**Background**
Research groups grow semiconductor layers by molecular beam epitaxy. They need an effusion cell: a small furnace that bolts into an ultra-high-vacuum chamber, mouth upward at a slant, and sends metal vapour at a wafer. The charge is gallium, indium or aluminium. We are a small vacuum-equipment shop. We assemble by hand and can afford jigs, forms and small dies, but no large press tools. Volume is 200 cells a year.

**Goals**
- Hold at least 50 cm³, and run half full of indium.
- Work from 700 to 1400 °C; outgas empty at 1500 °C.
- Keep the container's wall, right up to the mouth, no colder than the melt, so that no droplets form.
- Let the user set and read the mouth's temperature apart from the melt's.
- Let the user change the container without disturbing the heater.

**Constraints**
- Chamber port: CF50, 86 mm flange, eight M8 on 72.4 mm, bore 47.5 mm. Everything in vacuum must pass that bore.
- Mouth 250 to 320 mm from the flange face.
- Pressure 1e-10 mbar inside, air outside; bake at 250 °C; leak below 1e-9 mbar l/s.
- Power supplies in the user's rack: at most 55 V and 12 A each, 650 W in total.
- Heating isolated from the body by 1 megohm, cold.
- Power plug: keyed, four 2.4 mm contacts on an 8 mm circle, 1 1/8-18 UNEF coupling, 19 mm deep.
- Thermocouple cables end in miniature flat-blade plugs, blades 7.9 mm apart. A cable may tug sideways with 10 N.
- Mass at most 1.8 kg: one person holds the cell while starting the bolts.

The designer's answer:

## What the port and the melt demand

The 47.5 mm bore limits every diameter in the vacuum. The hottest working case is 1400 °C with an open mouth. A 26 mm opening then radiates up to 5.67e-8 × 1673⁴ × 5.3e-4 m² = 236 W, all of it lost at one end. The mechanical case is a nearly level cell. I allow 10 N for furnace and charge, acting about 185 mm beyond its support.

## Decisions

1. **Two heaters, one above the other.** A single winding would have to overheat the melt to make up the 236 W lost at the mouth, and the user could not set the mouth apart. So a main heater surrounds the lower crucible and a lip heater the upper part, each on its own supply.

2. **Reflecting shields, no water jacket.** The furnace is 40.5 mm across. Two 1 mm walls and a 2 mm water channel would make it 48.5 mm, too wide for the port. Three side shields of 0.15 mm tantalum stand 0.25 mm apart inside the jacket instead, and four base shields of 0.2 mm lie below the heaters.

3. **The crucible is pyrolytic boron nitride (PBN).** It withstands the heat, gallium and indium. Aluminium wets it and can creep over a hot lip, so the fill and lip temperature it allows must be tested before release. The bore tapers from 26 to 24.5 mm over a depth of 116 mm and holds about 58 cm³. A 39.4 mm lip rests on a seat in the jacket's mouth, and the foot is free to grow.

4. **A tie wire holds the crucible.** Screws at the mouth would run near melt temperature and seize. Eight dovetail tabs on the jacket catch a 0.3 mm tantalum wire laid across the lip. The user cuts it to change the crucible.

5. **Heater wire threaded through PBN rings.** Alumina rings would touch wire at 1600 °C or more and give off oxygen. The alumina near the wires therefore ends at 160 mm from the flange face, below the lowest heater bend at 163 mm. Only the main thermocouple's tube goes on, to 165 mm, on the axis and 13 mm from the wire. Seven rings, 1 mm thick, stand on three tie rods between spacers. One has a 27 mm bore and centres the crucible's foot with 0.2 mm to spare.

6. **0.7 mm tantalum wire for both heaters.** The main one is 1.94 m long, about 3.7 ohm hot: 8² × 3.7 = 237 W. The lip one is 1.59 m, about 3.2 ohm: 10.3² × 3.2 = 340 W. Wire of 1 mm would bring the lip heater down to 1.6 ohm and need 14.7 A, more than the supply gives. The wires hang on their top rings and grow downward. Two runs are left out at each earthed tie rod, and the bridge there passes 1.1 mm inside the spacers.

7. **Thick leads below the heaters.** Each lead is three twisted 0.8 mm tantalum strands, 1.5 mm² against the heater's 0.38 mm², so, being cooler too, it makes less than a quarter of the heat per length. Its bends take up growth.

8. **Three 5 mm molybdenum rods carry the furnace.** They leave 98 mm between their sockets and the furnace's rear plate, which keeps heat from the flange. Taken as three separate cantilevers, each sees 10 × 185 / 3 = 617 N·mm, or 50 MPa at the socket's mouth. The 3.1 mm thread relief at the hot floor plate, 57 mm from the load, sees 190 N·mm, or 65 MPa; its creep is still to be worked out. A bake opens the steel socket by about 0.01 mm more than the rod grows, so one of the two screws enters a groove and holds by shape, not grip.

9. **Two CF16 feedthroughs on splayed necks.** One central 70 mm flange would reach a radius of 35 mm and overlap all eight bolt holes, whose inner edges lie at 32 mm. Two 34 mm flanges obstruct four. On parallel necks their centres would be 29.4 mm apart and the flanges would collide. Splayed 5.5 degrees, they are 35.4 mm apart at the closest plane.

10. **Type C thermocouples.** Type K melts near 1400 °C. One junction stands 0.5 mm under the crucible, the other 0.6 mm beside its wall, 12 mm below the mouth. A fork in grooves of both sensor tubes fixes their depth.

11. **A guard round the thermocouple sockets.** A 10 N tug at the sockets' ends acts 34 mm from the ceramic and would bend the 0.8 mm pins. An aluminium sleeve clamps the sockets and passes the tug to the steel body.

12. **A loose lid for outgassing.** With the mouth open, the 580 W of 1400 °C would grow to 580 × (1773 / 1673)⁴ = 730 W at 1500 °C, above the 650 W available, and 298 W of it would leave through the mouth. A 0.2 mm tantalum lid on the crucible's lip, under the tie wire, at least halves that loss: 730 − 149 = 581 W, at less than 10 A in each heater. A 2 mm hole lets the gas out. The user takes the lid off to load the charge, and ties the crucible with a new wire.

## Making 200 a year

- **Flanges, feedthrough bodies, sockets, rods, barrel connectors, floor plate, guard:** turned; all but the feedthrough bodies are then drilled or milled. Each knife edge is cut last. Blind holes in vacuum get vents.
- **Jacket and side shields:** cut flat, rolled and seam welded, so each is one thickness. A 1 mm jacket would add 0.24 kg and break the mass limit; this one is 0.3 mm.
- **Base shields, lid, rear plate, sensor keeper:** laser-cut. The holes for the two lead tubes leave a web of 0.5 mm, ample in the 0.2 mm shields but thin for the 1 mm rear plate: there one slot must take both tubes, which isn't in the model yet.
- **Lip seat:** a ring blank with its rim spun to a skirt.
- **Necks, posts, spacers, terminal collars:** cut from tube.
- **Tie rods, heater terminals:** straight wire with an upset head.
- **Plug shell, Kovar sleeves:** turned; the shell's keyed bore is wire-cut.
- **Crucible, rings, hot sleeves:** PBN deposited from vapour. The crucible needs a taper and round corners to leave its mandrel; the rings are ground and drilled.
- **Alumina tubes, beads and disc:** extruded or pressed, then fired. They need loose fits.
- **Heaters, tie wire, power pins:** bent on jigs.
- **Bought:** copper gaskets, screws, nuts and washers, thermocouple and extension wire, miniature sockets.

## Order of assembly

1. Weld necks, neck flanges and rod sockets to the main flange; ream the sockets; leak test.
2. Slip the inner beads, then the long ceramic tubes, on the power pins from the plug's end. Braze pins and alumina into Kovar sleeves. Weld each empty body to its flange, then add the seals and the plug's shell. Bolt both feedthroughs on.
3. Slide the spacer disc, the outer beads and the barrel connectors over the power pins.
4. Stack rings and spacers on the tie rods; thread both heaters; add lead tubes, base shields and floor plate.
5. Screw in the rods; add posts, rear plate and thermocouples while the cage is open; then shields, jacket and lip seat.
6. Set the rods in their sockets; weld the leads to the heater terminals and clamp their other ends in the barrels; clamp the thermocouples.
7. Fit sockets and guard, measure the circuits, then insert the crucible, lay the lid on it and tie both down.

## Check against the brief

| Target | Verdict |
|---|---|
| 50 cm³, half full of indium | Met: about 58 cm³; half is 0.21 kg of indium, which stays in at slants above about 13° |
| 700 to 1400 °C, outgas at 1500 °C | To be tested before release, up to 1400 °C with the mouth open and at 1500 °C with the lid on: by calculation that takes 730 − 149 = 581 W, below 650 W |
| Wall no colder than melt | Missed at the top: by estimate it holds to about 1250 °C; at 1400 °C the last 14 mm are cooler |
| Mouth set and read apart | Met: two circuits, two junctions; the upper one needs calibrating, as a heater wire passes 1.6 mm from it |
| Container change | Met: cut one wire |
| CF50 port, 47.5 mm bore | Met: 45.6 mm at the widest, the ceramics on the power pins |
| Mouth at 250 to 320 mm | Met: 283.9 mm |
| 1e-10 mbar, 250 °C bake, leak rate | To be tested, also with the heaters hot, as PBN on such wire gives off nitrogen |
| 55 V, 12 A, 650 W | Met by calculation at 1400 °C: 33 V, 10.3 A, 580 W; hot resistance to be tested |
| 1 megohm | To be tested |
| Power and thermocouple plugs | Met: keyed, four 2.4 mm pins on 8 mm, 1 1/8-18 UNEF, 19 mm deep; blades 7.9 mm apart |
| 10 N cable tug | To be tested: the guard relies on set-screw friction |
| 1.8 kg | Met: 1.59 kg |

Trade-offs, the first and last still open:
- Four bolt holes are obstructed from behind, so the cell needs studs, or bolts from the chamber's side with nuts behind. The buyer must say whether the port allows either.
- One thermocouple clamp screw faces the power pins and needs an offset driver.
- The ceramics on the power pins have only about 1 mm to the port wall, so the cell must go in straight; whether two long studs can guide it has to be tried.

To be done next; the model that follows doesn't have these changes yet:
- Give the rear plate one slot for both lead tubes.
- Start the lip heater higher, so that more of its heat reaches the last 14 mm. This holds up release: how high must be worked out and tested, as a shorter wire runs hotter and needs more current, and the supply ends at 12 A.

design.py (build123d, millimetres) builds the pieces and their assembly, and ends with product, the parts list, where each made piece names the folder of its shop programs. Its other words: bodies: what moves as one, the first standing still; joins: how the copies of a body hold; flexible: thin and springy; order: each copy with the way it comes from, and how far; stands: false if it is held, hung or bolted down; mounted: what a wall, door or bench holds; part_of: the larger machine; in_place: wound, tied or threaded where it sits; carries: the load of its use; yearly: how many are made in a year; spec: the ratings, loads, sizes and flows of such a product; harnesses: wires and cables with their ends, holds and runs, cut to length. Part 1 of 2:

FILE: design.py
"""Dual-filament MBE effusion cell with a 58 cm3 crucible, on a CF50 flange."""
from math import cos, radians, sin, tan

from build123d import *


# Heights (_Z) run along the cell from the flange's face toward the mouth, or along a neck.
# Main flange, CF50
FLANGE_D, FLANGE_T, FLANGE_EDGE = 86, 16, 0.5
BOLT_CIRCLE, BOLT_HOLE, BOLT_SINK, BOLTS = 72.4, 8.4, 9, 8
RECESS_D, KNIFE_D = 61.8, 55.9
KNIFE_DEPTH, KNIFE_ANGLE, KNIFE_FLANK, FLOOR_DEPTH = 0.65, 20, 0.3, 1.2
NOTCH_R, NOTCH_AT, NOTCHES = 10, 45.2, 4
LEAK_GROOVE_D, LEAK_GROOVE_DEPTH = 4, 1
RIM_LINE_W, RIM_LINE_DEPTH = 0.4, 0.15
PORT_R, PORT_ANGLE, SPLAY = 17, 60, 5.5
AXIS_HEIGHT = 42

# Necks and their flanges, CF16
NECK_D, NECK_WALL, NECK_SEAT_D, NECK_Z = 16, 1, 16.1, -2
MINI_D, MINI_T, MINI_EDGE, MINI_SEAT = 34, 7.5, 0.3, 4.5
MINI_RECESS_D, MINI_KNIFE_D = 21.4, 18.3
MINI_CIRCLE, MINI_BOLTS, MINI_THREAD, MINI_HOLE = 27, 6, 4, 4.4
MINI_GROOVE_DEPTH = 0.7
JOINT_Z, JOINT_GAP = -43.3, 0.2
GASKET_D, GASKET_BORE, GASKET_T = 21.25, 16, 2
FLANGE_SCREW_L, LOCK_WASHER_T = 16, 0.8
MINI_BACK = JOINT_GAP / 2 + MINI_T
NECK_L = NECK_Z - (JOINT_Z + MINI_BACK - MINI_SEAT)

# Feedthroughs
BODY_Z = JOINT_Z - MINI_BACK + MINI_SEAT
BODY_D, BODY_BORE, BODY_SEAT_D, BODY_NECK_L = 18, 16, 18.1, 23.5
POWER_BODY_L, TC_BODY_L, WELD_LIP_D, WELD_LIP_L = 34.5, 38, 18.5, 1.5
INSULATOR_D, INSULATOR_T, BRAZE_GAP = 16, 4, 0.1
SEAL_D, SEAL_L, SEAL_SEAT_D, SEAL_SEAT = 17, 8, 17.1, 0.5
POWER_SEAL_Z, TC_SEAL_Z = [BODY_Z - length + SEAL_SEAT - SEAL_L for length in (POWER_BODY_L, TC_BODY_L)]
POWER_INSULATOR_Z, TC_INSULATOR_Z = POWER_SEAL_Z + INSULATOR_T, TC_SEAL_Z + INSULATOR_T
POWER_CONE_D, POWER_CONE_L, POWER_RIM_D, POWER_RIM_L = 29, 6.5, 31, 2.5
SPIGOT_D, SPIGOT_L = 27, 1
SHELL_Z = BODY_Z - BODY_NECK_L - POWER_CONE_L - POWER_RIM_L
SHELL_D, SHELL_BORE, SHELL_L, SHELL_PLAIN_L = 31.8, 24, 28.5, 14.5
SHELL_THREAD, SHELL_PITCH, RELIEF_D, RELIEF_L = 25.4 * 9 / 8, 25.4 / 18, 26.6, 3
KEY_W, KEY_H = 2, 1.1
PIN_D, PIN_R, PIN_SPLAY, PIN_TIP_L = 2.4, 4, 5, 15.5  # four size 12 contacts
PIN_KNEE_Z, PIN_END_Z, PIN_EDGE = 5, -104, 0.6
PIN_ANGLES = (135, 225, 45, 315)
SLEEVE_D, SLEEVE_BORE, SLEEVE_L = 5, 2.6, 83
DISC_D, DISC_T, DISC_SLOT_W = 12.5, 1, 2.6
BEAD_D, BEAD_L, BEAD_AT = 5.5, 6, 1.2
BARREL_D, BARREL_L, BARREL_EDGE, BARREL_MOUTH_D, BARREL_MOUTH_L = 5.3, 17.5, 0.3, 2.9, 1
PIN_BORE, PIN_BORE_L, PIN_BORE_X, LEAD_BORE, LEAD_BORE_X = 2.5, 9, -0.6, 1.9, -0.4  # off centre, for 1 d of thread
BARREL_SCREWS_AT, BARREL_TURNS = (4.5, 13), (84, 61, 55, -55)  # each screw faces a gap for the driver
TC_CONE_D, TC_CONE_L = 25.4, 4.5
BLADE_PITCH = 7.9
TC_PIN_D, TC_PIN_X, TC_PIN_Y, TC_PIN_END_Z = 0.8, BLADE_PITCH / 2, 2.3, -108
TC_SLEEVE_D, TC_SLEEVE_BORE, LONG_SLEEVE_Z, SHORT_SLEEVE_Z = 3.2, 1, 8.5, 4.5
EYE_R, EYE_TAIL, LONG_EYE_Z, SHORT_EYE_Z = 1.5, 2, 14, 7.5
LONG_EYE_X, SHORT_EYE_X = 3.5, TC_PIN_X - EYE_R

# Guard and the two miniature thermocouple sockets
GUARD_Z, GUARD_D, GUARD_BORE, GUARD_L, GUARD_EDGE = -73.7, 33.5, 26, 49, 0.3
WINDOW_W, WINDOW_L, WINDOW_R = 16, 23.5, 3
GUARD_SCREW, GUARD_SCREWS_AT, JACK_SCREWS_AT = 3, 5.3, 30.3
GUARD_SCREW_L, JACK_SCREW_L = 4, 8
JACK_W, JACK_T, JACK_L, JACK_Z = 16.6, 8, 25.4, -100.5

# Stem
ROD_D, ROD_R, ROD_ANGLES = 5, 12.5, (0, 120, 240)
ROD_HOLE, ROD_THREAD, ROD_RELIEF_D, ROD_RELIEF_L, ROD_EDGE = 5.03, 4, 3.1, 1.5, 0.5
ROD_GROOVE_D, ROD_GROOVE_W, TOMMY_D, SOCKET_SINK = 4, 2.1, 2, 5.6
SOCKET_D, SOCKET_L, SOCKET_Z, SOCKET_SEAT_D = 9, 19, -3.2, 9.1
SOCKET_SCREWS_AT, VENT_AT, VENT_D = (9, 15.5), 4, 1
SOCKET_RELIEF_D, SOCKET_RELIEF_L = 5.2, 5  # the reamer runs out here, short of the flange that the rod stands on
SCREW_D, SCREW_L, CLAMP_SCREW_L, ROD_SCREW_L, WASHER_T, NUT_T = 2, 3, 4, 4, 0.3, 1.6

# Furnace
JACKET_D, JACKET_T, JACKET_Z, MOUTH_Z = 40.5, 0.3, 114, 283
JACKET_BORE, JACKET_L = JACKET_D - 2 * JACKET_T, MOUTH_Z - JACKET_Z
SEAM_ANGLE, SEAM_GAP = 212, 0.05
TABS, TAB_ROOT, TAB_TIP, TAB_H = 8, 2.2, 4.8, 4.5
TIE_WIRE_D, TIE_WIRE_BEND, TWIST_L = 0.3, 0.4, 3
SLIP, CUT_PLAY = 0.2, 0.3  # on diameter, in rolled shells and in cut holes
PLATE_D = JACKET_BORE - SLIP
REAR_PLATE_T, REAR_ROD_HOLE, POST_D, POST_BORE = 1, 5.1, 6, 5.2
FLOOR_T, FLOOR_TOP_Z, STEP_H = 6, 150, 1.2
FLOOR_Z = FLOOR_TOP_Z - FLOOR_T
POST_L = FLOOR_Z - JACKET_Z - REAR_PLATE_T
SEAT_BORE, SEAT_T, SEAT_R, SEAT_SKIRT = 32.4, 0.3, 0.6, 6.5
SHIELD_T, SHIELD_BORES = 0.15, (39.1, 38.3, 37.5)
SHIELD_ZS = [FLOOR_TOP_Z - STEP_H * (3 - n) for n in range(3)]
SHIELD_GROWTH = 1.6  # room under the lip seat
SHIELD_TOP_ZS = [MOUTH_Z - SEAT_T - skirt - SHIELD_GROWTH for skirt in (SEAT_SKIRT, 0, 0)]
FOIL_WIRE_D, FOIL_WIRE_Z, FOIL_WIRE_L, FOIL_WIRES = 0.2, 152, 122, 6
BASE_SHIELD_T, BASE_SHIELDS = 0.2, 4
RING_D, RING_BORE, FOOT_RING_BORE, RING_T = 37.3, 28.4, 27, 1
TIE_ROD_D, TIE_ROD_R, TIE_ROD_HOLE, TIE_ROD_STUB, HEAD_D, HEAD_H = 1, 17.4, 1.1, 1.5, 1.8, 0.6
TIE_ROD_ANGLES, END_PLAY = (45, 165, 285), 0.3  # hot rings swell into the end play
SPACER_D, SHIELD_SPACER_L, SHORT_SPACER_L, LONG_SPACER_L = 1.8, 2, 6.5, 20
SHIELD_SPACER_ZS = [FLOOR_TOP_Z + n * (SHIELD_SPACER_L + BASE_SHIELD_T) for n in range(BASE_SHIELDS)]
BASE_TOP_Z = FLOOR_TOP_Z + BASE_SHIELDS * (SHIELD_SPACER_L + BASE_SHIELD_T)
BUSH_TOP_Z = BASE_TOP_Z + 1.2  # alumina ends here, short of the heaters
RING_PITCH, FIRST_RING_Z = LONG_SPACER_L + RING_T, BASE_TOP_Z + SHORT_SPACER_L
MAIN_RING_ZS = [FIRST_RING_Z + n * RING_PITCH for n in range(4)]
LIP_RING_ZS = [MAIN_RING_ZS[-1] + RING_T + SHORT_SPACER_L + n * RING_PITCH for n in range(3)]
FOOT_RING_Z, CAGE_TOP_Z = MAIN_RING_ZS[1], LIP_RING_ZS[-1] + RING_T + END_PLAY
TIE_ROD_L = CAGE_TOP_Z - FLOOR_Z + TIE_ROD_STUB
FILAMENT_D, FILAMENT_R, FILAMENT_HOLE, RUN_STEP = 0.7, 15.6, 0.9, 10
HAIRPIN_R = FILAMENT_R * sin(radians(RUN_STEP / 2))
LEAD_ANGLE, LEAD_D, LEAD_TUBE_D, LEAD_TUBE_Z = -45, 1.6, 4.6, 96
# Two runs are left out at each earthed tie rod, which stands 3.4 clear of the next.
RUN_ANGLES = [a for a in range(LEAD_ANGLE + RUN_STEP // 2, LEAD_ANGLE + 360, RUN_STEP) if all(abs(a - rod) > RUN_STEP for rod in TIE_ROD_ANGLES)]
LEAD_TUBE_ANGLES = (LEAD_ANGLE + RUN_STEP, LEAD_ANGLE - RUN_STEP)
LEAD_TUBE_R, LEAD_TUBE_L = FILAMENT_R * cos(radians(RUN_STEP / 2)), BUSH_TOP_Z - LEAD_TUBE_Z
TERMINAL_ANGLES = [RUN_ANGLES[n] for n in (1, 0, -1, -2)]
TERMINAL_D, TERMINAL_COLLAR_D, TERMINAL_COLLAR_L, LAP_L = 1, 1.6, 1.5, 3
TAIL_Z = BUSH_TOP_Z + END_PLAY + TERMINAL_COLLAR_L
TERMINAL_L = TAIL_Z + LAP_L - LEAD_TUBE_Z
LIP_D, LIP_R, CRUCIBLE_BORE, CRUCIBLE_WALL = 39.4, 3, 26, 0.9
CRUCIBLE_L, CRUCIBLE_FOOT_BORE, CRUCIBLE_FOOT_R = 117, 24.5, 5
CRUCIBLE_Z = MOUTH_Z + CRUCIBLE_WALL - CRUCIBLE_L
LID_Z, LID_T, LID_VENT_D = MOUTH_Z + CRUCIBLE_WALL, 0.2, 2

# Thermocouples, type C
TC_WIRE_D, TC_LEGS, TC_BORE, TC_BEND, HOOK_R = 0.3, 1.1, 0.4, 1.1, 1.2
MAIN_TUBE_D, LIP_TUBE_D, LIP_LINK_D, TUBE_PLAY = 3, 2.4, 2, 0.1
LIP_TC_R, LIP_TC_ANGLE = 16.8, 53
MAIN_KNEE_Z, MAIN_KNEE_GAP, LIP_KNEE_Z, LIP_KNEE_GAP = 24.5, 0.9, 92, 0.05
JUNCTION_R, JUNCTION_GAP = 0.75, 0.5  # each junction stands this far off the crucible
MAIN_TIP_Z, LIP_TIP_Z, LIP_TIP_ANGLE = CRUCIBLE_Z - JUNCTION_GAP - JUNCTION_R, 272, 50
LIP_TIP_R = CRUCIBLE_BORE / 2 + CRUCIBLE_WALL + JUNCTION_GAP + JUNCTION_R
HOT_SLEEVE_D, HOT_SLEEVE_L = 1.2, 108
KEEPER_W, KEEPER_END, KEEPER_GROOVE = 5.5, 2.7, 0.25
KEEPER_Z, KEEPER_GROOVE_W = JACKET_Z - REAR_PLATE_T, REAR_PLATE_T + TUBE_PLAY
HOOK_Y = TC_PIN_D / 2 + WASHER_T + TC_WIRE_D / 2

UP = (Align.CENTER, Align.CENTER, Align.MIN)
DOWN = (Align.CENTER, Align.CENTER, Align.MAX)
FLIP = Rot(180, 0, 0)
UPPER_NECK, LOWER_NECK = [Rot(0, 0, a) * Pos(PORT_R, 0) * Rot(0, -SPLAY, 0) for a in (PORT_ANGLE, -PORT_ANGLE)]
TC_NECK = UPPER_NECK * Rot(0, 0, -PORT_ANGLE)


def polar(r, angle, z=0):
    return Rot(0, 0, angle) * Pos(r, 0, z)


def radial(r, angle, z):
    """A place whose z points away from the axis."""
    return polar(r, angle, z) * Rot(0, 90, 0)


def point(place, x=0, y=0, z=0):
    return (place * Pos(x, y, z)).position


def turned(profile):
    """A solid of revolution from (radius, z) corners."""
    with BuildPart() as piece:
        with BuildSketch(Plane.XZ):
            with BuildLine():
                Polyline(profile, close=True)
            make_face()
        revolve(axis=Axis.Z)
    return piece.part


def tube(d, bore, length, bores=1, pitch=0):
    with BuildPart() as piece:
        with BuildSketch():
            Circle(d / 2)
            with GridLocations(0, pitch, 1, bores):
                Circle(bore / 2, mode=Mode.SUBTRACT)
        extrude(amount=length)
    return piece.part


def wire(path, d):
    with BuildPart() as piece:
        with BuildSketch(Plane(path @ 0, z_dir=path % 0)):
            Circle(d / 2)
        sweep(path=path)
    return piece.part


# ---- Flanges and necks
BOLT_HOLES = PolarLocations(BOLT_CIRCLE / 2, BOLTS, 180 / BOLTS).locations
MINI_BOLT_HOLES = PolarLocations(MINI_CIRCLE / 2, MINI_BOLTS, 180 / MINI_BOLTS).locations


def knife_edge(recess_d, knife_d):
    """The CF seal face from its floor outward to the foot of the recess wall."""
    fall = (recess_d - knife_d) / 2 * tan(radians(KNIFE_ANGLE))
    return [(knife_d / 2 - KNIFE_FLANK, -FLOOR_DEPTH), (knife_d / 2, -KNIFE_DEPTH), (recess_d / 2, -KNIFE_DEPTH - fall)]


def flange_rim(d, t, edge):
    return [(d / 2 - edge, 0), (d / 2, -edge), (d / 2, edge - t), (d / 2 - edge, -t)]


def leak_grooves(recess_d, d, depth):
    """Two opposed leak-test grooves from the recess to the rim."""
    with BuildPart() as grooves:
        with Locations(*[radial(recess_d / 2 - 0.5, a, LEAK_GROOVE_D / 2 - depth) for a in (0, 180)]):
            Cylinder(LEAK_GROOVE_D / 2, d / 2, align=UP)
    return grooves.part


def make_main_flange():
    """Mates with a CF50 port of 47.5 bore, on a copper gasket. The necks overhang four of the eight holes,
    so it takes M8 studs, or bolts from the chamber's side, with nuts behind."""
    with BuildPart() as flange:
        add(turned([(0, -FLOOR_DEPTH), *knife_edge(RECESS_D, KNIFE_D), (RECESS_D / 2, 0),
                    *flange_rim(FLANGE_D, FLANGE_T, FLANGE_EDGE), (0, -FLANGE_T)]))
        with Locations((0, 0, -(FLANGE_T + RIM_LINE_W) / 2)):
            add(tube(FLANGE_D + 1, FLANGE_D - 2 * RIM_LINE_DEPTH, RIM_LINE_W), mode=Mode.SUBTRACT)
        with Locations(*BOLT_HOLES):
            CounterSinkHole(BOLT_HOLE / 2, BOLT_SINK / 2, counter_sink_angle=90)
        with PolarLocations(NOTCH_AT, NOTCHES):
            Hole(NOTCH_R)
        add(leak_grooves(RECESS_D, FLANGE_D, LEAK_GROOVE_DEPTH), mode=Mode.SUBTRACT)
        with Locations(UPPER_NECK, LOWER_NECK):
            Hole(NECK_SEAT_D / 2)
        with Locations(*ROD_PLACES):
            Hole(SOCKET_SEAT_D / 2, -SOCKET_Z)
    return flange.part


def mini_flange(bore, seat_d, hole):
    """A CF16 flange with a weld seat for its tube."""
    with BuildPart() as flange:
        add(turned([(bore / 2, -FLOOR_DEPTH), *knife_edge(MINI_RECESS_D, MINI_KNIFE_D), (MINI_RECESS_D / 2, 0),
                    *flange_rim(MINI_D, MINI_T, MINI_EDGE), (bore / 2, -MINI_T)]))
        with Locations((0, 0, -MINI_T)):
            Cylinder(seat_d / 2, MINI_SEAT, align=UP, mode=Mode.SUBTRACT)
        with Locations(*MINI_BOLT_HOLES):
            Hole(hole / 2)
        add(leak_grooves(MINI_RECESS_D, MINI_D, MINI_GROOVE_DEPTH), mode=Mode.SUBTRACT)
    return flange.part


def make_neck_flange():
    return mini_flange(NECK_D - 2 * NECK_WALL, NECK_SEAT_D, MINI_THREAD)


def make_feedthrough_flange():
    return mini_flange(BODY_BORE, BODY_SEAT_D, MINI_HOLE)


def make_neck():
    """Mitred to end under the main flange's floor, so that its weld lies in the port, clear of the gasket."""
    with BuildPart() as neck:
        add(tube(NECK_D, NECK_D - 2 * NECK_WALL, NECK_L + NECK_D))
        split(bisect_by=Plane(Pos(0, 0, NECK_L) * Rot(0, SPLAY, 0)), keep=Keep.BOTTOM)
    return neck.part


def make_gasket():
    """CF16 copper gasket, as the two knife edges have bitten it."""
    floor, tip, foot = knife_edge(MINI_RECESS_D, MINI_KNIFE_D)
    with BuildPart() as gasket:
        Cylinder(GASKET_D / 2, GASKET_T)
        Hole(GASKET_BORE / 2)
        with Locations(Pos(0, 0, -JOINT_GAP / 2), FLIP * Pos(0, 0, -JOINT_GAP / 2)):
            add(turned([floor, tip, foot]), mode=Mode.SUBTRACT)
    return gasket.part


def make_lock_washer():
    return tube(7, 4.3, LOCK_WASHER_T)


# ---- Feedthroughs
def body_outside(flare, length):
    """Neck, flare and weld lip of a feedthrough body, from its flange outward."""
    return [(BODY_D / 2, 0), (BODY_D / 2, BODY_NECK_L), *[(d / 2, BODY_NECK_L + z) for d, z in flare],
            (flare[-1][0] / 2, length - WELD_LIP_L), (WELD_LIP_D / 2, length - WELD_LIP_L), (WELD_LIP_D / 2, length)]


RIM_END = POWER_CONE_L + POWER_RIM_L
POWER_OUTSIDE = body_outside([(POWER_CONE_D, POWER_CONE_L), (POWER_RIM_D - 1, POWER_CONE_L), (POWER_RIM_D, POWER_CONE_L + 0.5),
                              (POWER_RIM_D, RIM_END - 0.5), (POWER_RIM_D - 1, RIM_END), (SPIGOT_D - 0.1, RIM_END)], POWER_BODY_L)
TC_OUTSIDE = body_outside([(TC_CONE_D, TC_CONE_L)], TC_BODY_L)


def feedthrough_body(outside):
    length = outside[-1][1]
    with BuildPart() as body:
        add(turned([(BODY_BORE / 2, 0), *outside, (BODY_BORE / 2, length)]))
        with Locations((0, 0, length)):
            Hole(SEAL_SEAT_D / 2, SEAL_SEAT)
    return body.part


def make_seal_sleeve():
    """Kovar grows like the alumina brazed in one end; the free length flexes between that and the steel body."""
    return tube(SEAL_D, INSULATOR_D, SEAL_L)


def make_power_body():
    return feedthrough_body(POWER_OUTSIDE)


def make_sensor_body():
    return feedthrough_body(TC_OUTSIDE)


SHELL_OUTSIDE = [(SHELL_D / 2 - 0.7, 0), (SHELL_D / 2, 0.7), (SHELL_D / 2, SHELL_PLAIN_L - 0.5), (SHELL_D / 2 - 0.5, SHELL_PLAIN_L),
                 (SHELL_THREAD / 2, SHELL_PLAIN_L), (SHELL_THREAD / 2, SHELL_L - 1), (SHELL_THREAD / 2 - 1, SHELL_L)]


def make_connector_shell():
    """Takes a keyed four-pin plug, 19 deep. The thread is 1 1/8-18 UNEF, as on MIL-DTL-5015 shell size 18."""
    with BuildPart() as shell:
        add(turned([(0, 0), *SHELL_OUTSIDE, (0, SHELL_L)]))
        with BuildSketch():
            Circle(SHELL_BORE / 2)
            with Locations((SHELL_BORE / 2, 0)):
                Rectangle(2 * KEY_H, KEY_W, mode=Mode.SUBTRACT)
        extrude(amount=SHELL_L, mode=Mode.SUBTRACT)
        Cylinder(SPIGOT_D / 2, SPIGOT_L, align=UP, mode=Mode.SUBTRACT)
        with Locations((0, 0, SHELL_PLAIN_L)):
            add(tube(SHELL_D, RELIEF_D, RELIEF_L), mode=Mode.SUBTRACT)
    return shell.part


def make_power_insulator(d=INSULATOR_D - BRAZE_GAP):
    with BuildPart() as insulator:
        Cylinder(d / 2, INSULATOR_T, align=DOWN)
        with Locations(*[polar(PIN_R, a) for a in PIN_ANGLES]):
            Hole((PIN_D + BRAZE_GAP) / 2)
    return insulator.part


def make_sensor_insulator(d=INSULATOR_D - BRAZE_GAP):
    with BuildPart() as insulator:
        Cylinder(d / 2, INSULATOR_T, align=DOWN)
        with GridLocations(2 * TC_PIN_X, 2 * TC_PIN_Y, 2, 2):
            Hole((TC_PIN_D + BRAZE_GAP) / 2)
    return insulator.part


def power_pin_path():
    """The tip is splayed, so that the barrels stand clear of each other."""
    with BuildLine() as path:
        FilletPolyline((0, 0, PIN_END_Z - PIN_KNEE_Z), (0, 0, 0), point(Rot(0, PIN_SPLAY, 0), z=PIN_TIP_L), radius=5 * PIN_D)
    return path.wire()


def make_power_pin():
    with BuildPart() as pin:
        add(wire(power_pin_path(), PIN_D))
        chamfer(pin.faces().filter_by(GeomType.PLANE).edges(), PIN_EDGE)
    return pin.part


def make_pin_sleeve():
    return tube(SLEEVE_D, SLEEVE_BORE, SLEEVE_L)


def make_spacer_disc():
    with BuildPart() as disc:
        with BuildSketch():
            Circle(DISC_D / 2)
            with Locations(*[polar(DISC_D / 2, a) for a in PIN_ANGLES]):
                SlotCenterToCenter(DISC_D - 2 * PIN_R, DISC_SLOT_W, mode=Mode.SUBTRACT)
        extrude(amount=DISC_T)
    return disc.part


def make_bead():
    with BuildPart() as bead:
        Cylinder(BEAD_D / 2, BEAD_L, align=UP)
        fillet(bead.edges().filter_by(GeomType.CIRCLE), 1)
        Hole(SLEEVE_BORE / 2)
    return bead.part


def make_barrel():
    with BuildPart() as barrel:
        Cylinder(BARREL_D / 2, BARREL_L, align=UP)
        chamfer(barrel.edges().filter_by(GeomType.CIRCLE), BARREL_EDGE)
        with Locations((LEAD_BORE_X, 0)):
            Hole(LEAD_BORE / 2)
        with Locations((PIN_BORE_X, 0)):
            Cylinder(PIN_BORE / 2, PIN_BORE_L, align=UP, mode=Mode.SUBTRACT)
        with Locations((0, 0, BARREL_L)):
            Cylinder(BARREL_MOUTH_D / 2, BARREL_MOUTH_L, align=DOWN, mode=Mode.SUBTRACT)
        with Locations(*[radial(0, 0, z) for z in BARREL_SCREWS_AT]):
            Cylinder(SCREW_D / 2, BARREL_D, align=UP, mode=Mode.SUBTRACT)
    return barrel.part


def eye_pin(eye_x, eye_z):
    """The eye turns inward, clear of the port's wall. A crank sets the long pins' eyes apart."""
    crank = eye_x - SHORT_EYE_X
    with BuildLine(Plane.XZ) as path:
        if crank:
            FilletPolyline((0, TC_PIN_END_Z - eye_z), (0, -2 * EYE_TAIL - crank), (crank, -EYE_TAIL), (crank, 0), radius=EYE_R)
        else:
            Line((0, TC_PIN_END_Z - eye_z), (0, 0))
        ThreePointArc((crank, 0), (crank - EYE_R, EYE_R), (crank - 2 * EYE_R, 0))
        Line((crank - 2 * EYE_R, 0), (crank - 2 * EYE_R, -EYE_TAIL))
    return wire(path.wire(), TC_PIN_D)


def make_plus_pin():
    return eye_pin(LONG_EYE_X, LONG_EYE_Z)


def make_minus_pin():
    return eye_pin(SHORT_EYE_X, SHORT_EYE_Z)


def make_plus_sleeve():
    return tube(TC_SLEEVE_D, TC_SLEEVE_BORE, LONG_SLEEVE_Z - TC_INSULATOR_Z)


def make_minus_sleeve():
    return tube(TC_SLEEVE_D, TC_SLEEVE_BORE, SHORT_SLEEVE_Z - TC_INSULATOR_Z)


GUARD_HOLES = [(a, GUARD_SCREWS_AT) for a in (0, 270, 135)]
JACK_HOLES = [(a, JACK_SCREWS_AT) for a in (270, 90)]


def make_guard():
    with BuildPart() as guard:
        Cylinder(GUARD_D / 2, GUARD_L, align=UP)
        chamfer(guard.edges().filter_by(GeomType.CIRCLE), GUARD_EDGE)
        Hole(GUARD_BORE / 2)
        with BuildSketch(Plane.YZ) as window:
            with Locations((0, GUARD_L)):
                Rectangle(WINDOW_W, WINDOW_L, align=(Align.CENTER, Align.MAX))
                Rectangle(GUARD_D, WINDOW_R, align=(Align.CENTER, Align.MIN))
            fillet([v for v in window.vertices() if abs(v.X) < GUARD_BORE / 2], WINDOW_R)
        extrude(amount=GUARD_D, both=True, mode=Mode.SUBTRACT)
        with Locations(*[radial(0, a, z) for a, z in GUARD_HOLES + JACK_HOLES]):
            Cylinder(GUARD_SCREW / 2, GUARD_D, align=UP, mode=Mode.SUBTRACT)
    return guard.part


def make_thermocouple_socket():
    """Miniature flat-blade socket (ASTM E1684), with finger grips and a cover."""
    with BuildPart() as jack:
        Box(JACK_W, JACK_T, JACK_L, align=DOWN)
        fillet(jack.edges(), 0.8)
        with BuildSketch(Plane.XZ):
            with Locations((0, -JACK_L / 2 - 0.5)):
                with GridLocations(JACK_W + 3, 3.8, 2, 5):
                    Circle(2)
        extrude(amount=JACK_T, both=True, mode=Mode.SUBTRACT)
        with BuildSketch(Plane.XZ.offset(-1.5)):
            with Locations((0, -JACK_L / 2)):
                Rectangle(JACK_W + 1, JACK_L + 1)
                Rectangle(JACK_W - 1.4, JACK_L - 0.6, mode=Mode.SUBTRACT)
        extrude(amount=0.1, mode=Mode.SUBTRACT)
        with Locations((0, TC_PIN_Y - JACK_T / 2)):
            with GridLocations(2 * TC_PIN_X, 0, 2, 1):
                Hole(TC_PIN_D / 2, JACK_Z - TC_PIN_END_Z)
        for side, blade in ((-1, 2.5), (1, 3.3)):
            with Locations((side * BLADE_PITCH / 2, 0, -JACK_L)):
                Box(blade, 0.9, 12.5, align=UP, mode=Mode.SUBTRACT)
    return jack.part


# ---- Stem
def make_rod_socket():
    with BuildPart() as socket:
        Cylinder(SOCKET_D / 2, SOCKET_L, align=UP)
        with Locations((0, 0, SOCKET_L)):
            CounterSinkHole(ROD_HOLE / 2, SOCKET_SINK / 2, counter_sink_angle=90)
        Cylinder(SOCKET_RELIEF_D / 2, SOCKET_RELIEF_L, align=UP, mode=Mode.SUBTRACT)
        with Locations(*[radial(0, 0, z) for z in SOCKET_SCREWS_AT]):
            Cylinder(SCREW_D / 2, SOCKET_D, align=UP, mode=Mode.SUBTRACT)
        with Locations(radial(0, 180, VENT_AT)):
            Cylinder(VENT_D / 2, SOCKET_D, align=UP, mode=Mode.SUBTRACT)  # vent
    return socket.part


def make_support_rod():
    """Screwed up to its shoulder in the floor plate by a tommy pin. A screw in its groove holds it when a bake slackens the socket."""
    with BuildPart() as rod:
        Cylinder(ROD_D / 2, FLOOR_Z - SOCKET_Z, align=DOWN)
        Cylinder(ROD_THREAD / 2, FLOOR_T, align=UP)  # M4
        ends = rod.edges().filter_by(GeomType.CIRCLE).sort_by(Axis.Z)
        chamfer([ends[0], ends[-1]], ROD_EDGE)
        with BuildSketch(Plane.XZ):
            with Locations(((ROD_RELIEF_D + ROD_D) / 2, ROD_RELIEF_L / 2)):
                SlotOverall(ROD_D, ROD_RELIEF_L)
        revolve(axis=Axis.Z, mode=Mode.SUBTRACT)
        with Locations(radial(0, 0, SOCKET_Z + VENT_AT - FLOOR_Z)):
            Hole(TOMMY_D / 2)
        with Locations((0, 0, SOCKET_Z + SOCKET_SCREWS_AT[0] - ROD_GROOVE_W / 2 - FLOOR_Z)):
            add(tube(ROD_D + 1, ROD_GROOVE_D, ROD_GROOVE_W), mode=Mode.SUBTRACT)
    return rod.part


def cheese_head_screw(length):
    with BuildPart() as screw:
        Cylinder(1.9, 1.3, align=UP)
        fillet(screw.edges().sort_by(Axis.Z)[-1], 0.3)
        with Locations((0, 0, 1.3)):
            Box(4, 0.5, 1.2, mode=Mode.SUBTRACT)
        Cylinder(SCREW_D / 2, length, align=DOWN)
    return screw.part


def make_barrel_screw():
    return cheese_head_screw(SCREW_L)


def make_rod_screw():
    return cheese_head_screw(ROD_SCREW_L)


def make_clamp_screw():
    return cheese_head_screw(CLAMP_SCREW_L)


def make_clamp_washer():
    return tube(5, 2.2, WASHER_T)


def make_clamp_nut():
    with BuildPart() as nut:
        with BuildSketch():
            RegularPolygon(2, 6, major_radius=False, rotation=30)
            Circle(SCREW_D / 2, mode=Mode.SUBTRACT)
        extrude(amount=NUT_T)
    return nut.part


def make_flange_screw():
    with BuildPart() as screw:
        Cylinder(3.5, 4, align=UP)
        Cylinder(MINI_THREAD / 2, FLANGE_SCREW_L, align=DOWN)
        ends = screw.edges().filter_by(GeomType.CIRCLE).sort_by(Axis.Z)
        chamfer([ends[0], ends[-1]], 0.4)
        with BuildSketch(Plane.XY.offset(4)):
            RegularPolygon(1.5, 6, major_radius=False)
        extrude(amount=-2.2, mode=Mode.SUBTRACT)
    return screw.part


def set_screw(length):
    with BuildPart() as screw:
        Cylinder(GUARD_SCREW / 2, length, align=DOWN)
        chamfer(screw.edges().sort_by(Axis.Z)[0], 0.35)
        with BuildSketch():
            RegularPolygon(0.75, 6, major_radius=False)
        extrude(amount=-1.2, mode=Mode.SUBTRACT)
    return screw.part


def make_guard_screw():
    return set_screw(GUARD_SCREW_L)


def make_socket_screw():
    return set_screw(JACK_SCREW_L)


# ---- Furnace
TIE_RODS = (TIE_ROD_D, [polar(TIE_ROD_R, a) for a in TIE_ROD_ANGLES])
LIP_TC = polar(LIP_TC_R, LIP_TC_ANGLE)
LAP = Pos(point(polar(-(TERMINAL_D + FILAMENT_D) / 2, LEAD_ANGLE)))  # the terminals lie inside the filaments' tails
LEAD_TUBES = [LAP * polar(LEAD_TUBE_R, a) for a in LEAD_TUBE_ANGLES]
TUBES = [(LIP_TUBE_D, [LIP_TC]), (MAIN_TUBE_D, [polar(0, 0)]), (LEAD_TUBE_D, LEAD_TUBES)]
FLOOR_HOLES = [(d + TUBE_PLAY, places) for d, places in [TIE_RODS, *TUBES]]
CUT_HOLES = [(d + CUT_PLAY, places) for d, places in [TIE_RODS, *TUBES]]
REAR_HOLES = CUT_HOLES[1:]
HOT_SLEEVES = [LIP_TC * Pos(0, side * HOT_SLEEVE_D / 2) for side in (-1, 1)]
RING_HOLES = [(FILAMENT_HOLE, [polar(FILAMENT_R, a) for a in RUN_ANGLES]), FLOOR_HOLES[0], (HOT_SLEEVE_D + TUBE_PLAY, HOT_SLEEVES)]
ROD_PLACES = [polar(ROD_R, a) for a in ROD_ANGLES]


def pierced_disc(d, t, holes):
    with BuildPart() as disc:
        with BuildSketch():
            Circle(d / 2)
            for hole, places in holes:
                with Locations(*places):
                    Circle(hole / 2, mode=Mode.SUBTRACT)
        extrude(amount=t)
    return disc.part


def make_rear_plate():
    """Centred on the rods. The jacket is welded flush with its back."""
    return pierced_disc(PLATE_D, REAR_PLATE_T, [*REAR_HOLES, (REAR_ROD_HOLE, ROD_PLACES)])


def make_base_post():
    """Three tie the rear plate to the floor plate, and so set the jacket's height."""
    return tube(POST_D, POST_BORE, POST_L)


def make_floor_plate():
    """Its rim centres the jacket, and each step one side shield."""
    with BuildPart() as plate:
        add(pierced_disc(PLATE_D, FLOOR_T, [*FLOOR_HOLES, (ROD_THREAD, ROD_PLACES)]))
        for bore, z in zip(SHIELD_BORES, SHIELD_ZS):
            with Locations((0, 0, z - FLOOR_Z)):
                add(tube(JACKET_D, bore - SLIP, FLOOR_T), mode=Mode.SUBTRACT)
    return plate.part


def make_base_shield():
    return pierced_disc(RING_D, BASE_SHIELD_T, CUT_HOLES)


def ring(bore):
    return pierced_disc(RING_D, RING_T, [(bore, [polar(0, 0)]), *RING_HOLES])


def make_heater_ring():
    return ring(RING_BORE)


def make_foot_ring():
    """Centres the crucible's foot. In a slanted port it passes the charge's weight through shields and spacer wires to the jacket."""
    return ring(FOOT_RING_BORE)


def headed_wire(d, length, head_d):
    with BuildPart() as rod:
        Cylinder(head_d / 2, HEAD_H, align=UP)
        Cylinder(d / 2, length, align=DOWN)
    return rod.part


def make_tie_rod():
    return headed_wire(TIE_ROD_D, TIE_ROD_L, HEAD_D)


def make_terminal():
    """A solid lead, lap welded to a filament's tail. Its head and a collar trap the lead tube."""
    return headed_wire(TERMINAL_D, TERMINAL_L, TERMINAL_COLLAR_D)


def make_terminal_collar():
    return tube(TERMINAL_COLLAR_D, TIE_ROD_HOLE, TERMINAL_COLLAR_L)


def make_shield_spacer():
    return tube(SPACER_D, TIE_ROD_HOLE, SHIELD_SPACER_L)


def make_short_spacer():
    return tube(SPACER_D, TIE_ROD_HOLE, SHORT_SPACER_L)


def make_long_spacer():
    return tube(SPACER_D, TIE_ROD_HOLE, LONG_SPACER_L)


def filament_path(angles, ring_zs):
    """Runs up and down through the rings. It hangs on the top ring and grows downward."""
    top, bottom = ring_zs[-1] + RING_T, ring_zs[0] - 0.5
    with BuildLine() as path:
        start = point(polar(FILAMENT_R, angles[0], TAIL_Z))
        for n in range(len(angles) - 1):
            end, following = [point(polar(FILAMENT_R, a, bottom if n % 2 else top)) for a in angles[n:n + 2]]
            run = Line(start, end)
            if angles[n + 1] - angles[n] > RUN_STEP:  # a straight bridge passes inside the tie rod
                rise, across = run % 1 * HAIRPIN_R, (following - end).normalized() * HAIRPIN_R
                TangentArc(end, end + rise + across, tangent=rise)
                run = Line(end + rise + across, following + rise - across)
            TangentArc(run @ 1, following, tangent=run % 1)
            start = following
        Line(start, point(polar(FILAMENT_R, angles[-1], TAIL_Z)))
    return path.wire()


def main_filament_path():
    return filament_path(RUN_ANGLES[1:-1], MAIN_RING_ZS)


def lip_filament_path():
    return filament_path(RUN_ANGLES, LIP_RING_ZS)


def make_main_filament():
    """1.94 m of tantalum: 0.66 ohm cold, 3.7 ohm at 1590 C, 240 W at 8 A."""
    return wire(main_filament_path(), FILAMENT_D)


def make_lip_filament():
    """1.59 m of tantalum: 0.54 ohm cold, 3.2 ohm at 1700 C, 340 W at 10.3 A. It makes up for what the mouth radiates."""
    return wire(lip_filament_path(), FILAMENT_D)


def make_lead_tube():
    return tube(LEAD_TUBE_D, TIE_ROD_HOLE, LEAD_TUBE_L, 2, 2 * HAIRPIN_R)


def rolled(bore, t, length):
    """Sheet rolled to a tube, with its welded butt seam toward +x."""
    with BuildPart() as shell:
        add(tube(bore + 2 * t, bore, length))
        with Locations((bore / 2, 0)):
            Box(4 * t, SEAM_GAP, length, align=UP, mode=Mode.SUBTRACT)
    return shell.part


def side_shield(n):
    return rolled(SHIELD_BORES[n], SHIELD_T, SHIELD_TOP_ZS[n] - SHIELD_ZS[n])


def make_outer_shield():
    return side_shield(0)


def make_middle_shield():
    return side_shield(1)


def make_inner_shield():
    return side_shield(2)


def make_spacer_wire():
    """Six, tacked along each shield and in line from layer to layer, keep the foils apart."""
    with BuildPart() as spacer:
        Cylinder(FOIL_WIRE_D / 2, FOIL_WIRE_L, align=UP)
    return spacer.part


TAB_ANGLES = [(n + 0.5) * 360 / TABS for n in range(TABS)]
TAB = [(-TAB_ROOT / 2, 0), (-TAB_TIP / 2, TAB_H), (TAB_TIP / 2, TAB_H), (TAB_ROOT / 2, 0)]


def make_jacket():
    with BuildPart() as jacket:
        Cylinder(JACKET_D, JACKET_L, align=UP)
        with BuildSketch(*[Plane.YZ.rotated((0, 0, a)).offset(JACKET_D / 4) for a in TAB_ANGLES]):
            with Locations((0, JACKET_L)):
                Polygon(*TAB[::-1], align=None)
        extrude(amount=JACKET_D / 2)
        add(rolled(JACKET_BORE, JACKET_T, JACKET_L + TAB_H), mode=Mode.INTERSECT)
    return jacket.part


def make_lip_seat():
    """It is welded flush in the jacket's mouth, and its face carries the crucible's lip."""
    with BuildPart() as seat:
        with Locations((0, 0, -SEAT_T)):
            Cylinder(PLATE_D / 2, SEAT_SKIRT + SEAT_T, align=UP)
        fillet(seat.edges().sort_by(Axis.Z)[0], SEAT_R + SEAT_T)
        offset(amount=-SEAT_T, openings=seat.faces().sort_by(Axis.Z)[-1])
        Hole(SEAT_BORE / 2)
    return seat.part


def make_crucible():
    top, foot, wall = CRUCIBLE_BORE / 2, CRUCIBLE_FOOT_BORE / 2, CRUCIBLE_WALL
    with BuildPart() as crucible:
        with BuildSketch(Plane.XZ) as section:
            corners = {(foot + wall, 0): CRUCIBLE_FOOT_R + wall, (top + wall, CRUCIBLE_L - wall): LIP_R - wall,
                       (LIP_D / 2, CRUCIBLE_L - wall): 0, (LIP_D / 2, CRUCIBLE_L): 0,
                       (top, CRUCIBLE_L): LIP_R, (foot, wall): CRUCIBLE_FOOT_R}
            Polygon((0, 0), *corners, (0, wall), align=None)
            for corner, radius in corners.items():
                if radius:
                    fillet(section.vertices().sort_by_distance(corner)[0], radius)
        revolve(axis=Axis.Z)
    return crucible.part


def make_lid():
    """Lies on the crucible's lip while the empty cell outgasses, and comes off to load the charge. Its hole lets the gas out."""
    return tube(LIP_D, LID_VENT_D, LID_T)


def tie_wire_path():
    """Crosses the lid's rim, above the crucible's lip, from tab to tab, and loops behind each dovetail."""
    outer = (JACKET_D + TIE_WIRE_D) / 2
    inner = LIP_D / 2 - 0.5
    half = (TAB_ROOT + (TAB_TIP - TAB_ROOT) * (CRUCIBLE_WALL + LID_T + TIE_WIRE_D) / TAB_H + TIE_WIRE_D) / 2
    corners = [point(Rot(0, 0, a), x, y) for a in TAB_ANGLES for x, y in ((inner, -half), (outer, -half), (outer, half), (inner, half))]
    end = [(corners[0].X + x, (TIE_WIRE_D + SEAM_GAP) / 2) for x in (TWIST_L, 0)]  # the ends are twisted together
    with BuildLine() as path:
        FilletPolyline(*end, *corners, *[(x, -y) for x, y in end[::-1]], radius=TIE_WIRE_BEND)
    return path.wire()


def make_tie_wire():
    return wire(tie_wire_path(), TIE_WIRE_D)


class Route:
    """A thermocouple's way: from its junction along the cell to a knee, then to the fork between its two clamps."""

    def __init__(self, tip, place, top_z, knee_z, gap, level):
        self.tip, self.level, self.knee = tip, level, point(place, z=knee_z)
        self.fork = point(TC_NECK, 0, level * TC_PIN_Y + HOOK_Y, LONG_EYE_Z + gap)
        link = self.fork - self.knee
        self.side = -place.y_axis.direction
        self.tube_l, self.link_l = top_z - knee_z - gap, link.length - 2 * gap
        self.groove_at = KEEPER_Z - TUBE_PLAY / 2 - knee_z - gap
        self.tube_place, self.link_place = [Plane(self.knee, self.side.cross(way), way).location * Pos(0, 0, gap)
                                            for way in (Vector(0, 0, 1), link)]


LIP_TIP = [point(polar(LIP_TIP_R, LIP_TIP_ANGLE, LIP_TIP_Z)), point(LIP_TC, z=BUSH_TOP_Z + HOT_SLEEVE_L + 0.3)]
MAIN_ROUTE = Route([Vector(0, 0, MAIN_TIP_Z)], polar(0, PORT_ANGLE), MAIN_TIP_Z - JUNCTION_R - 0.05, MAIN_KNEE_Z, MAIN_KNEE_GAP, -1)
LIP_ROUTE = Route(LIP_TIP, LIP_TC, BUSH_TOP_Z, LIP_KNEE_Z, LIP_KNEE_GAP, 1)


def eye(side, level):
    """A pin's eye: how far out, how high, and which way its clamp screw faces."""
    return (SHORT_EYE_X, SHORT_EYE_Z, level) if side == level else (LONG_EYE_X, LONG_EYE_Z, 1)


def thermocouple(route):
    """Two legs from a welded bead, each hooked round its clamp screw."""
    with BuildPart() as couple:
        with Locations(route.tip[0]):
            Sphere(JUNCTION_R, rotation=(0, 90, 0))
        for side in (-1, 1):
            x, z, facing = eye(side, route.level)
            y = route.level * TC_PIN_Y + facing * HOOK_Y
            leg = [p + route.side * side * TC_LEGS / 2 for p in (*route.tip, route.knee, route.fork)]
            hook = [(TC_LEGS / 2, z - HOOK_R), (x + HOOK_R, z - HOOK_R), (x + HOOK_R, z + HOOK_R), (x - HOOK_R, z + HOOK_R)]
            if facing < 0:
                hook.insert(0, (TC_LEGS / 2, z + 2 * HOOK_R))
            with BuildLine(mode=Mode.PRIVATE) as path:
                FilletPolyline(*leg, *[point(TC_NECK, side * u, y, v) for u, v in hook], radius=TC_BEND)
            add(wire(path.wire(), TC_WIRE_D))
    return couple.part


def make_main_thermocouple():
    return thermocouple(MAIN_ROUTE)


def make_lip_thermocouple():
    return thermocouple(LIP_ROUTE)


def sensor_tube(d, route):
    """Twin-bore, with a groove for the keeper."""
    with BuildPart() as piece:
        add(tube(d, TC_BORE, route.tube_l, 2, TC_LEGS))
        with Locations((0, 0, route.groove_at)):
            add(tube(d + 1, d - 2 * KEEPER_GROOVE, KEEPER_GROOVE_W), mode=Mode.SUBTRACT)
    return piece.part


def make_main_sensor_tube():
    return sensor_tube(MAIN_TUBE_D, MAIN_ROUTE)


def make_main_link_tube():
    return tube(MAIN_TUBE_D, TC_BORE, MAIN_ROUTE.link_l, 2, TC_LEGS)


def make_lip_sensor_tube():
    return sensor_tube(LIP_TUBE_D, LIP_ROUTE)


def make_lip_link_tube():
    return tube(LIP_LINK_D, TC_BORE, LIP_ROUTE.link_l, 2, TC_LEGS)


def make_hot_sleeve():
    """Covers one leg of the lip thermocouple on its way past the heaters."""
    return tube(HOT_SLEEVE_D, TC_BORE, HOT_SLEEVE_L)


def keeper_outline():
    edge, left, right = MAIN_TUBE_D / 2, -KEEPER_END, LIP_TC_R + KEEPER_END
    corners = [(left, edge), (left, edge - KEEPER_W), (right, edge - KEEPER_W), (right, edge)]
    for x, d in ((LIP_TC_R, LIP_TUBE_D), (0, MAIN_TUBE_D)):
        half = (d + TUBE_PLAY) / 2 - KEEPER_GROOVE
        corners += [(x + half, edge), (x + half, -half), (x - half, -half), (x - half, edge)]
    return corners


def make_sensor_keeper():
    """A fork that enters the grooves of both sensor tubes and is welded to the rear plate: it fixes the junctions' depth."""
    with BuildPart() as keeper:
        with BuildSketch():
            Polygon(*keeper_outline(), align=None)
        extrude(amount=REAR_PLATE_T)
    return keeper.part


# ---- Places in the product: the mouth points to -x
CELL = Plane((0, 0, AXIS_HEIGHT), x_dir=(0, -1, 0), z_dir=(-1, 0, 0)).location
POWER, SENSOR = CELL * LOWER_NECK, CELL * TC_NECK
NECKS = (POWER, CELL * UPPER_NECK)
MINI_BOLT_PLACES = [neck * hole * Pos(0, 0, JOINT_Z - MINI_BACK) * FLIP for neck in NECKS for hole in MINI_BOLT_HOLES]
PIN_KNEES = [POWER * polar(PIN_R, a, PIN_KNEE_Z) for a in PIN_ANGLES]
BEADS = [knee * Rot(0, PIN_SPLAY, 0) * Pos(0, 0, BEAD_AT) for knee in PIN_KNEES]
BARRELS = [bead * polar(-PIN_BORE_X, turn, BEAD_L) for bead, turn in zip(BEADS, BARREL_TURNS)]
LEAD_X = LEAD_BORE_X - (LEAD_BORE - LEAD_D) / 2
BARREL_TIPS_AT = (PIN_BORE_X + PIN_D / 2, LEAD_X + LEAD_D / 2)  # one screw bears on the pin, one squeezes the lead
SOCKET_TIPS_AT = (ROD_GROOVE_D / 2, ROD_D / 2)
SOCKETS = [CELL * polar(ROD_R, a, SOCKET_Z) for a in ROD_ANGLES]
TERMINALS = [CELL * LAP * polar(FILAMENT_R, a, LEAD_TUBE_Z) * FLIP for a in TERMINAL_ANGLES]
KEEPER = CELL * polar(0, LIP_TC_ANGLE, KEEPER_Z)
FOIL_WIRE_PLACES = [CELL * polar((bore + FOIL_WIRE_D) / 2 + SHIELD_T, TIE_ROD_ANGLES[0] + n * 360 / FOIL_WIRES, FOIL_WIRE_Z)
                    for bore in SHIELD_BORES[::-1] for n in range(FOIL_WIRES)]
GUARD = SENSOR * Pos(0, 0, GUARD_Z) * FLIP
# The first clamp screw faces the power pins, and takes an offset driver.
CLAMPS = [SENSOR * Pos(side * x, level * TC_PIN_Y, z) * Rot(-90 * facing, 0, 0)
          for level in (-1, 1) for side in (-1, 1) for x, z, facing in [eye(side, level)]]
CLAMP_GRIP = TC_PIN_D + TC_WIRE_D + 2 * WASHER_T
CLAMP_HEADS = [c * Pos(0, 0, CLAMP_GRIP - TC_PIN_D / 2) for c in CLAMPS]


def on_tie_rods(zs):
    return [CELL * polar(TIE_ROD_R, a, z) for z in zs for a in TIE_ROD_ANGLES]


def copies(piece, places):
    return [place * piece for place in places]

if __name__ == "__main__":
    assembly = Compound(children=[
        CELL * make_main_flange(),  # Main flange-1
        *copies(make_neck(), [n * Pos(0, 0, NECK_Z - NECK_L) for n in NECKS]),  # Neck
        *copies(make_neck_flange(), [n * Pos(0, 0, JOINT_Z + JOINT_GAP / 2) * FLIP for n in NECKS]),  # Neck flange
        *copies(make_rod_socket(), SOCKETS),  # Rod socket
        *copies(make_gasket(), [n * Pos(0, 0, JOINT_Z) for n in NECKS]),  # Gasket
        *copies(make_feedthrough_flange(), [n * polar(0, -PORT_ANGLE, JOINT_Z - JOINT_GAP / 2) for n in NECKS]),  # Feedthrough flange
        *copies(make_lock_washer(), MINI_BOLT_PLACES),  # Lock washer
        *copies(make_flange_screw(), [p * Pos(0, 0, LOCK_WASHER_T) for p in MINI_BOLT_PLACES]),  # Flange screw
        POWER * Pos(0, 0, BODY_Z) * FLIP * make_power_body(),  # Power body-1
        POWER * Pos(0, 0, SHELL_Z) * FLIP * make_connector_shell(),  # Connector shell-1
        *copies(make_seal_sleeve(), [POWER * Pos(0, 0, POWER_SEAL_Z), SENSOR * Pos(0, 0, TC_SEAL_Z)]),  # Seal sleeve
        POWER * Pos(0, 0, POWER_INSULATOR_Z) * make_power_insulator(),  # Power insulator-1
        *copies(make_power_pin(), PIN_KNEES),  # Power pin
        *copies(make_pin_sleeve(), [POWER * polar(PIN_R, a, POWER_INSULATOR_Z) for a in PIN_ANGLES]),  # Pin sleeve
        POWER * Pos(0, 0, PIN_KNEE_Z) * make_spacer_disc(),  # Spacer disc-1
        *copies(make_bead(), BEADS + [POWER * polar(PIN_R, a, POWER_INSULATOR_Z + SLEEVE_L) for a in PIN_ANGLES]),  # Bead
        *copies(make_barrel(), BARRELS),  # Barrel
        *copies(make_barrel_screw(), [b * radial(r + SCREW_L, 0, z) for b in BARRELS for r, z in zip(BARREL_TIPS_AT, BARREL_SCREWS_AT)]),  # Barrel screw
        SENSOR * Pos(0, 0, BODY_Z) * FLIP * make_sensor_body(),  # Sensor body-1
        SENSOR * Pos(0, 0, TC_INSULATOR_Z) * make_sensor_insulator(),  # Sensor insulator-1
        *copies(make_plus_pin(), [SENSOR * Rot(0, 0, a) * Pos(TC_PIN_X, -TC_PIN_Y, LONG_EYE_Z) for a in (0, 180)]),  # Plus pin
        *copies(make_minus_pin(), [SENSOR * Rot(0, 0, a) * Pos(TC_PIN_X, TC_PIN_Y, SHORT_EYE_Z) for a in (180, 0)]),  # Minus pin
        *copies(make_plus_sleeve(), [SENSOR * Rot(0, 0, a) * Pos(TC_PIN_X, -TC_PIN_Y, TC_INSULATOR_Z) for a in (0, 180)]),  # Plus sleeve
        *copies(make_minus_sleeve(), [SENSOR * Rot(0, 0, a) * Pos(TC_PIN_X, TC_PIN_Y, TC_INSULATOR_Z) for a in (180, 0)]),  # Minus sleeve
        *copies(make_thermocouple_socket(), [SENSOR * Rot(0, 0, a) * Pos(0, JACK_T / 2, JACK_Z) for a in (180, 0)]),  # Thermocouple socket
        GUARD * make_guard(),  # Guard-1
        *copies(make_guard_screw(), [GUARD * radial(TC_CONE_D / 2 + GUARD_SCREW_L, a, z) for a, z in GUARD_HOLES]),  # Guard screw
        *copies(make_socket_screw(), [GUARD * radial(JACK_T + JACK_SCREW_L, a, z) for a, z in JACK_HOLES]),  # Socket screw
        *copies(make_clamp_nut(), [head * Pos(0, 0, -CLAMP_GRIP - NUT_T) for head in CLAMP_HEADS]),  # Clamp nut
        *copies(make_clamp_washer(), [c * Pos(0, 0, z) for c in CLAMPS for z in (TC_PIN_D / 2, HOOK_Y + TC_WIRE_D / 2)]),  # Clamp washer
        *copies(make_clamp_screw(), CLAMP_HEADS),  # Clamp screw
        *copies(make_support_rod(), [CELL * polar(ROD_R, a, FLOOR_Z) for a in ROD_ANGLES]),  # Support rod
        *copies(make_rod_screw(), [s * radial(r + ROD_SCREW_L, 0, z) for s in SOCKETS for r, z in zip(SOCKET_TIPS_AT, SOCKET_SCREWS_AT)]),  # Rod screw
        CELL * Pos(0, 0, JACKET_Z) * make_rear_plate(),  # Rear plate-1
        *copies(make_base_post(), [CELL * polar(ROD_R, a, FLOOR_Z - POST_L) for a in ROD_ANGLES]),  # Base post
        CELL * Pos(0, 0, FLOOR_Z) * make_floor_plate(),  # Floor plate-1
        *copies(make_tie_rod(), on_tie_rods([CAGE_TOP_Z])),  # Tie rod
        *copies(make_shield_spacer(), on_tie_rods(SHIELD_SPACER_ZS)),  # Shield spacer
        *copies(make_base_shield(), [CELL * Pos(0, 0, z + SHIELD_SPACER_L) for z in SHIELD_SPACER_ZS]),  # Base shield
        *copies(make_short_spacer(), on_tie_rods([zs[0] - SHORT_SPACER_L for zs in (MAIN_RING_ZS, LIP_RING_ZS)])),  # Short spacer
        *copies(make_long_spacer(), on_tie_rods([z + RING_T for z in MAIN_RING_ZS[:-1] + LIP_RING_ZS[:-1]])),  # Long spacer
        *copies(make_heater_ring(), [CELL * Pos(0, 0, z) for z in MAIN_RING_ZS + LIP_RING_ZS if z != FOOT_RING_Z]),  # Heater ring
        CELL * Pos(0, 0, FOOT_RING_Z) * make_foot_ring(),  # Foot ring-1
        CELL * make_main_filament(),  # Main filament-1
        CELL * make_lip_filament(),  # Lip filament-1
        *copies(make_terminal(), TERMINALS),  # Terminal
        *copies(make_terminal_collar(), [t * Pos(0, 0, LEAD_TUBE_Z - TAIL_Z) for t in TERMINALS]),  # Terminal collar
        *copies(make_lead_tube(), [CELL * p * Pos(0, 0, LEAD_TUBE_Z) for p in LEAD_TUBES]),  # Lead tube
        CELL * make_main_thermocouple(),  # Main thermocouple-1
        CELL * MAIN_ROUTE.tube_place * make_main_sensor_tube(),  # Main sensor tube-1
        CELL * MAIN_ROUTE.link_place * make_main_link_tube(),  # Main link tube-1
        CELL * make_lip_thermocouple(),  # Lip thermocouple-1
        CELL * LIP_ROUTE.tube_place * make_lip_sensor_tube(),  # Lip sensor tube-1
        CELL * LIP_ROUTE.link_place * make_lip_link_tube(),  # Lip link tube-1
        *copies(make_hot_sleeve(), [CELL * p * Pos(0, 0, BUSH_TOP_Z) for p in HOT_SLEEVES]),  # Hot sleeve
        KEEPER * make_sensor_keeper(),  # Sensor keeper-1
        CELL * polar(0, ROD_ANGLES[0], SHIELD_ZS[0]) * make_outer_shield(),  # Outer shield-1
        CELL * polar(0, ROD_ANGLES[1], SHIELD_ZS[1]) * make_middle_shield(),  # Middle shield-1
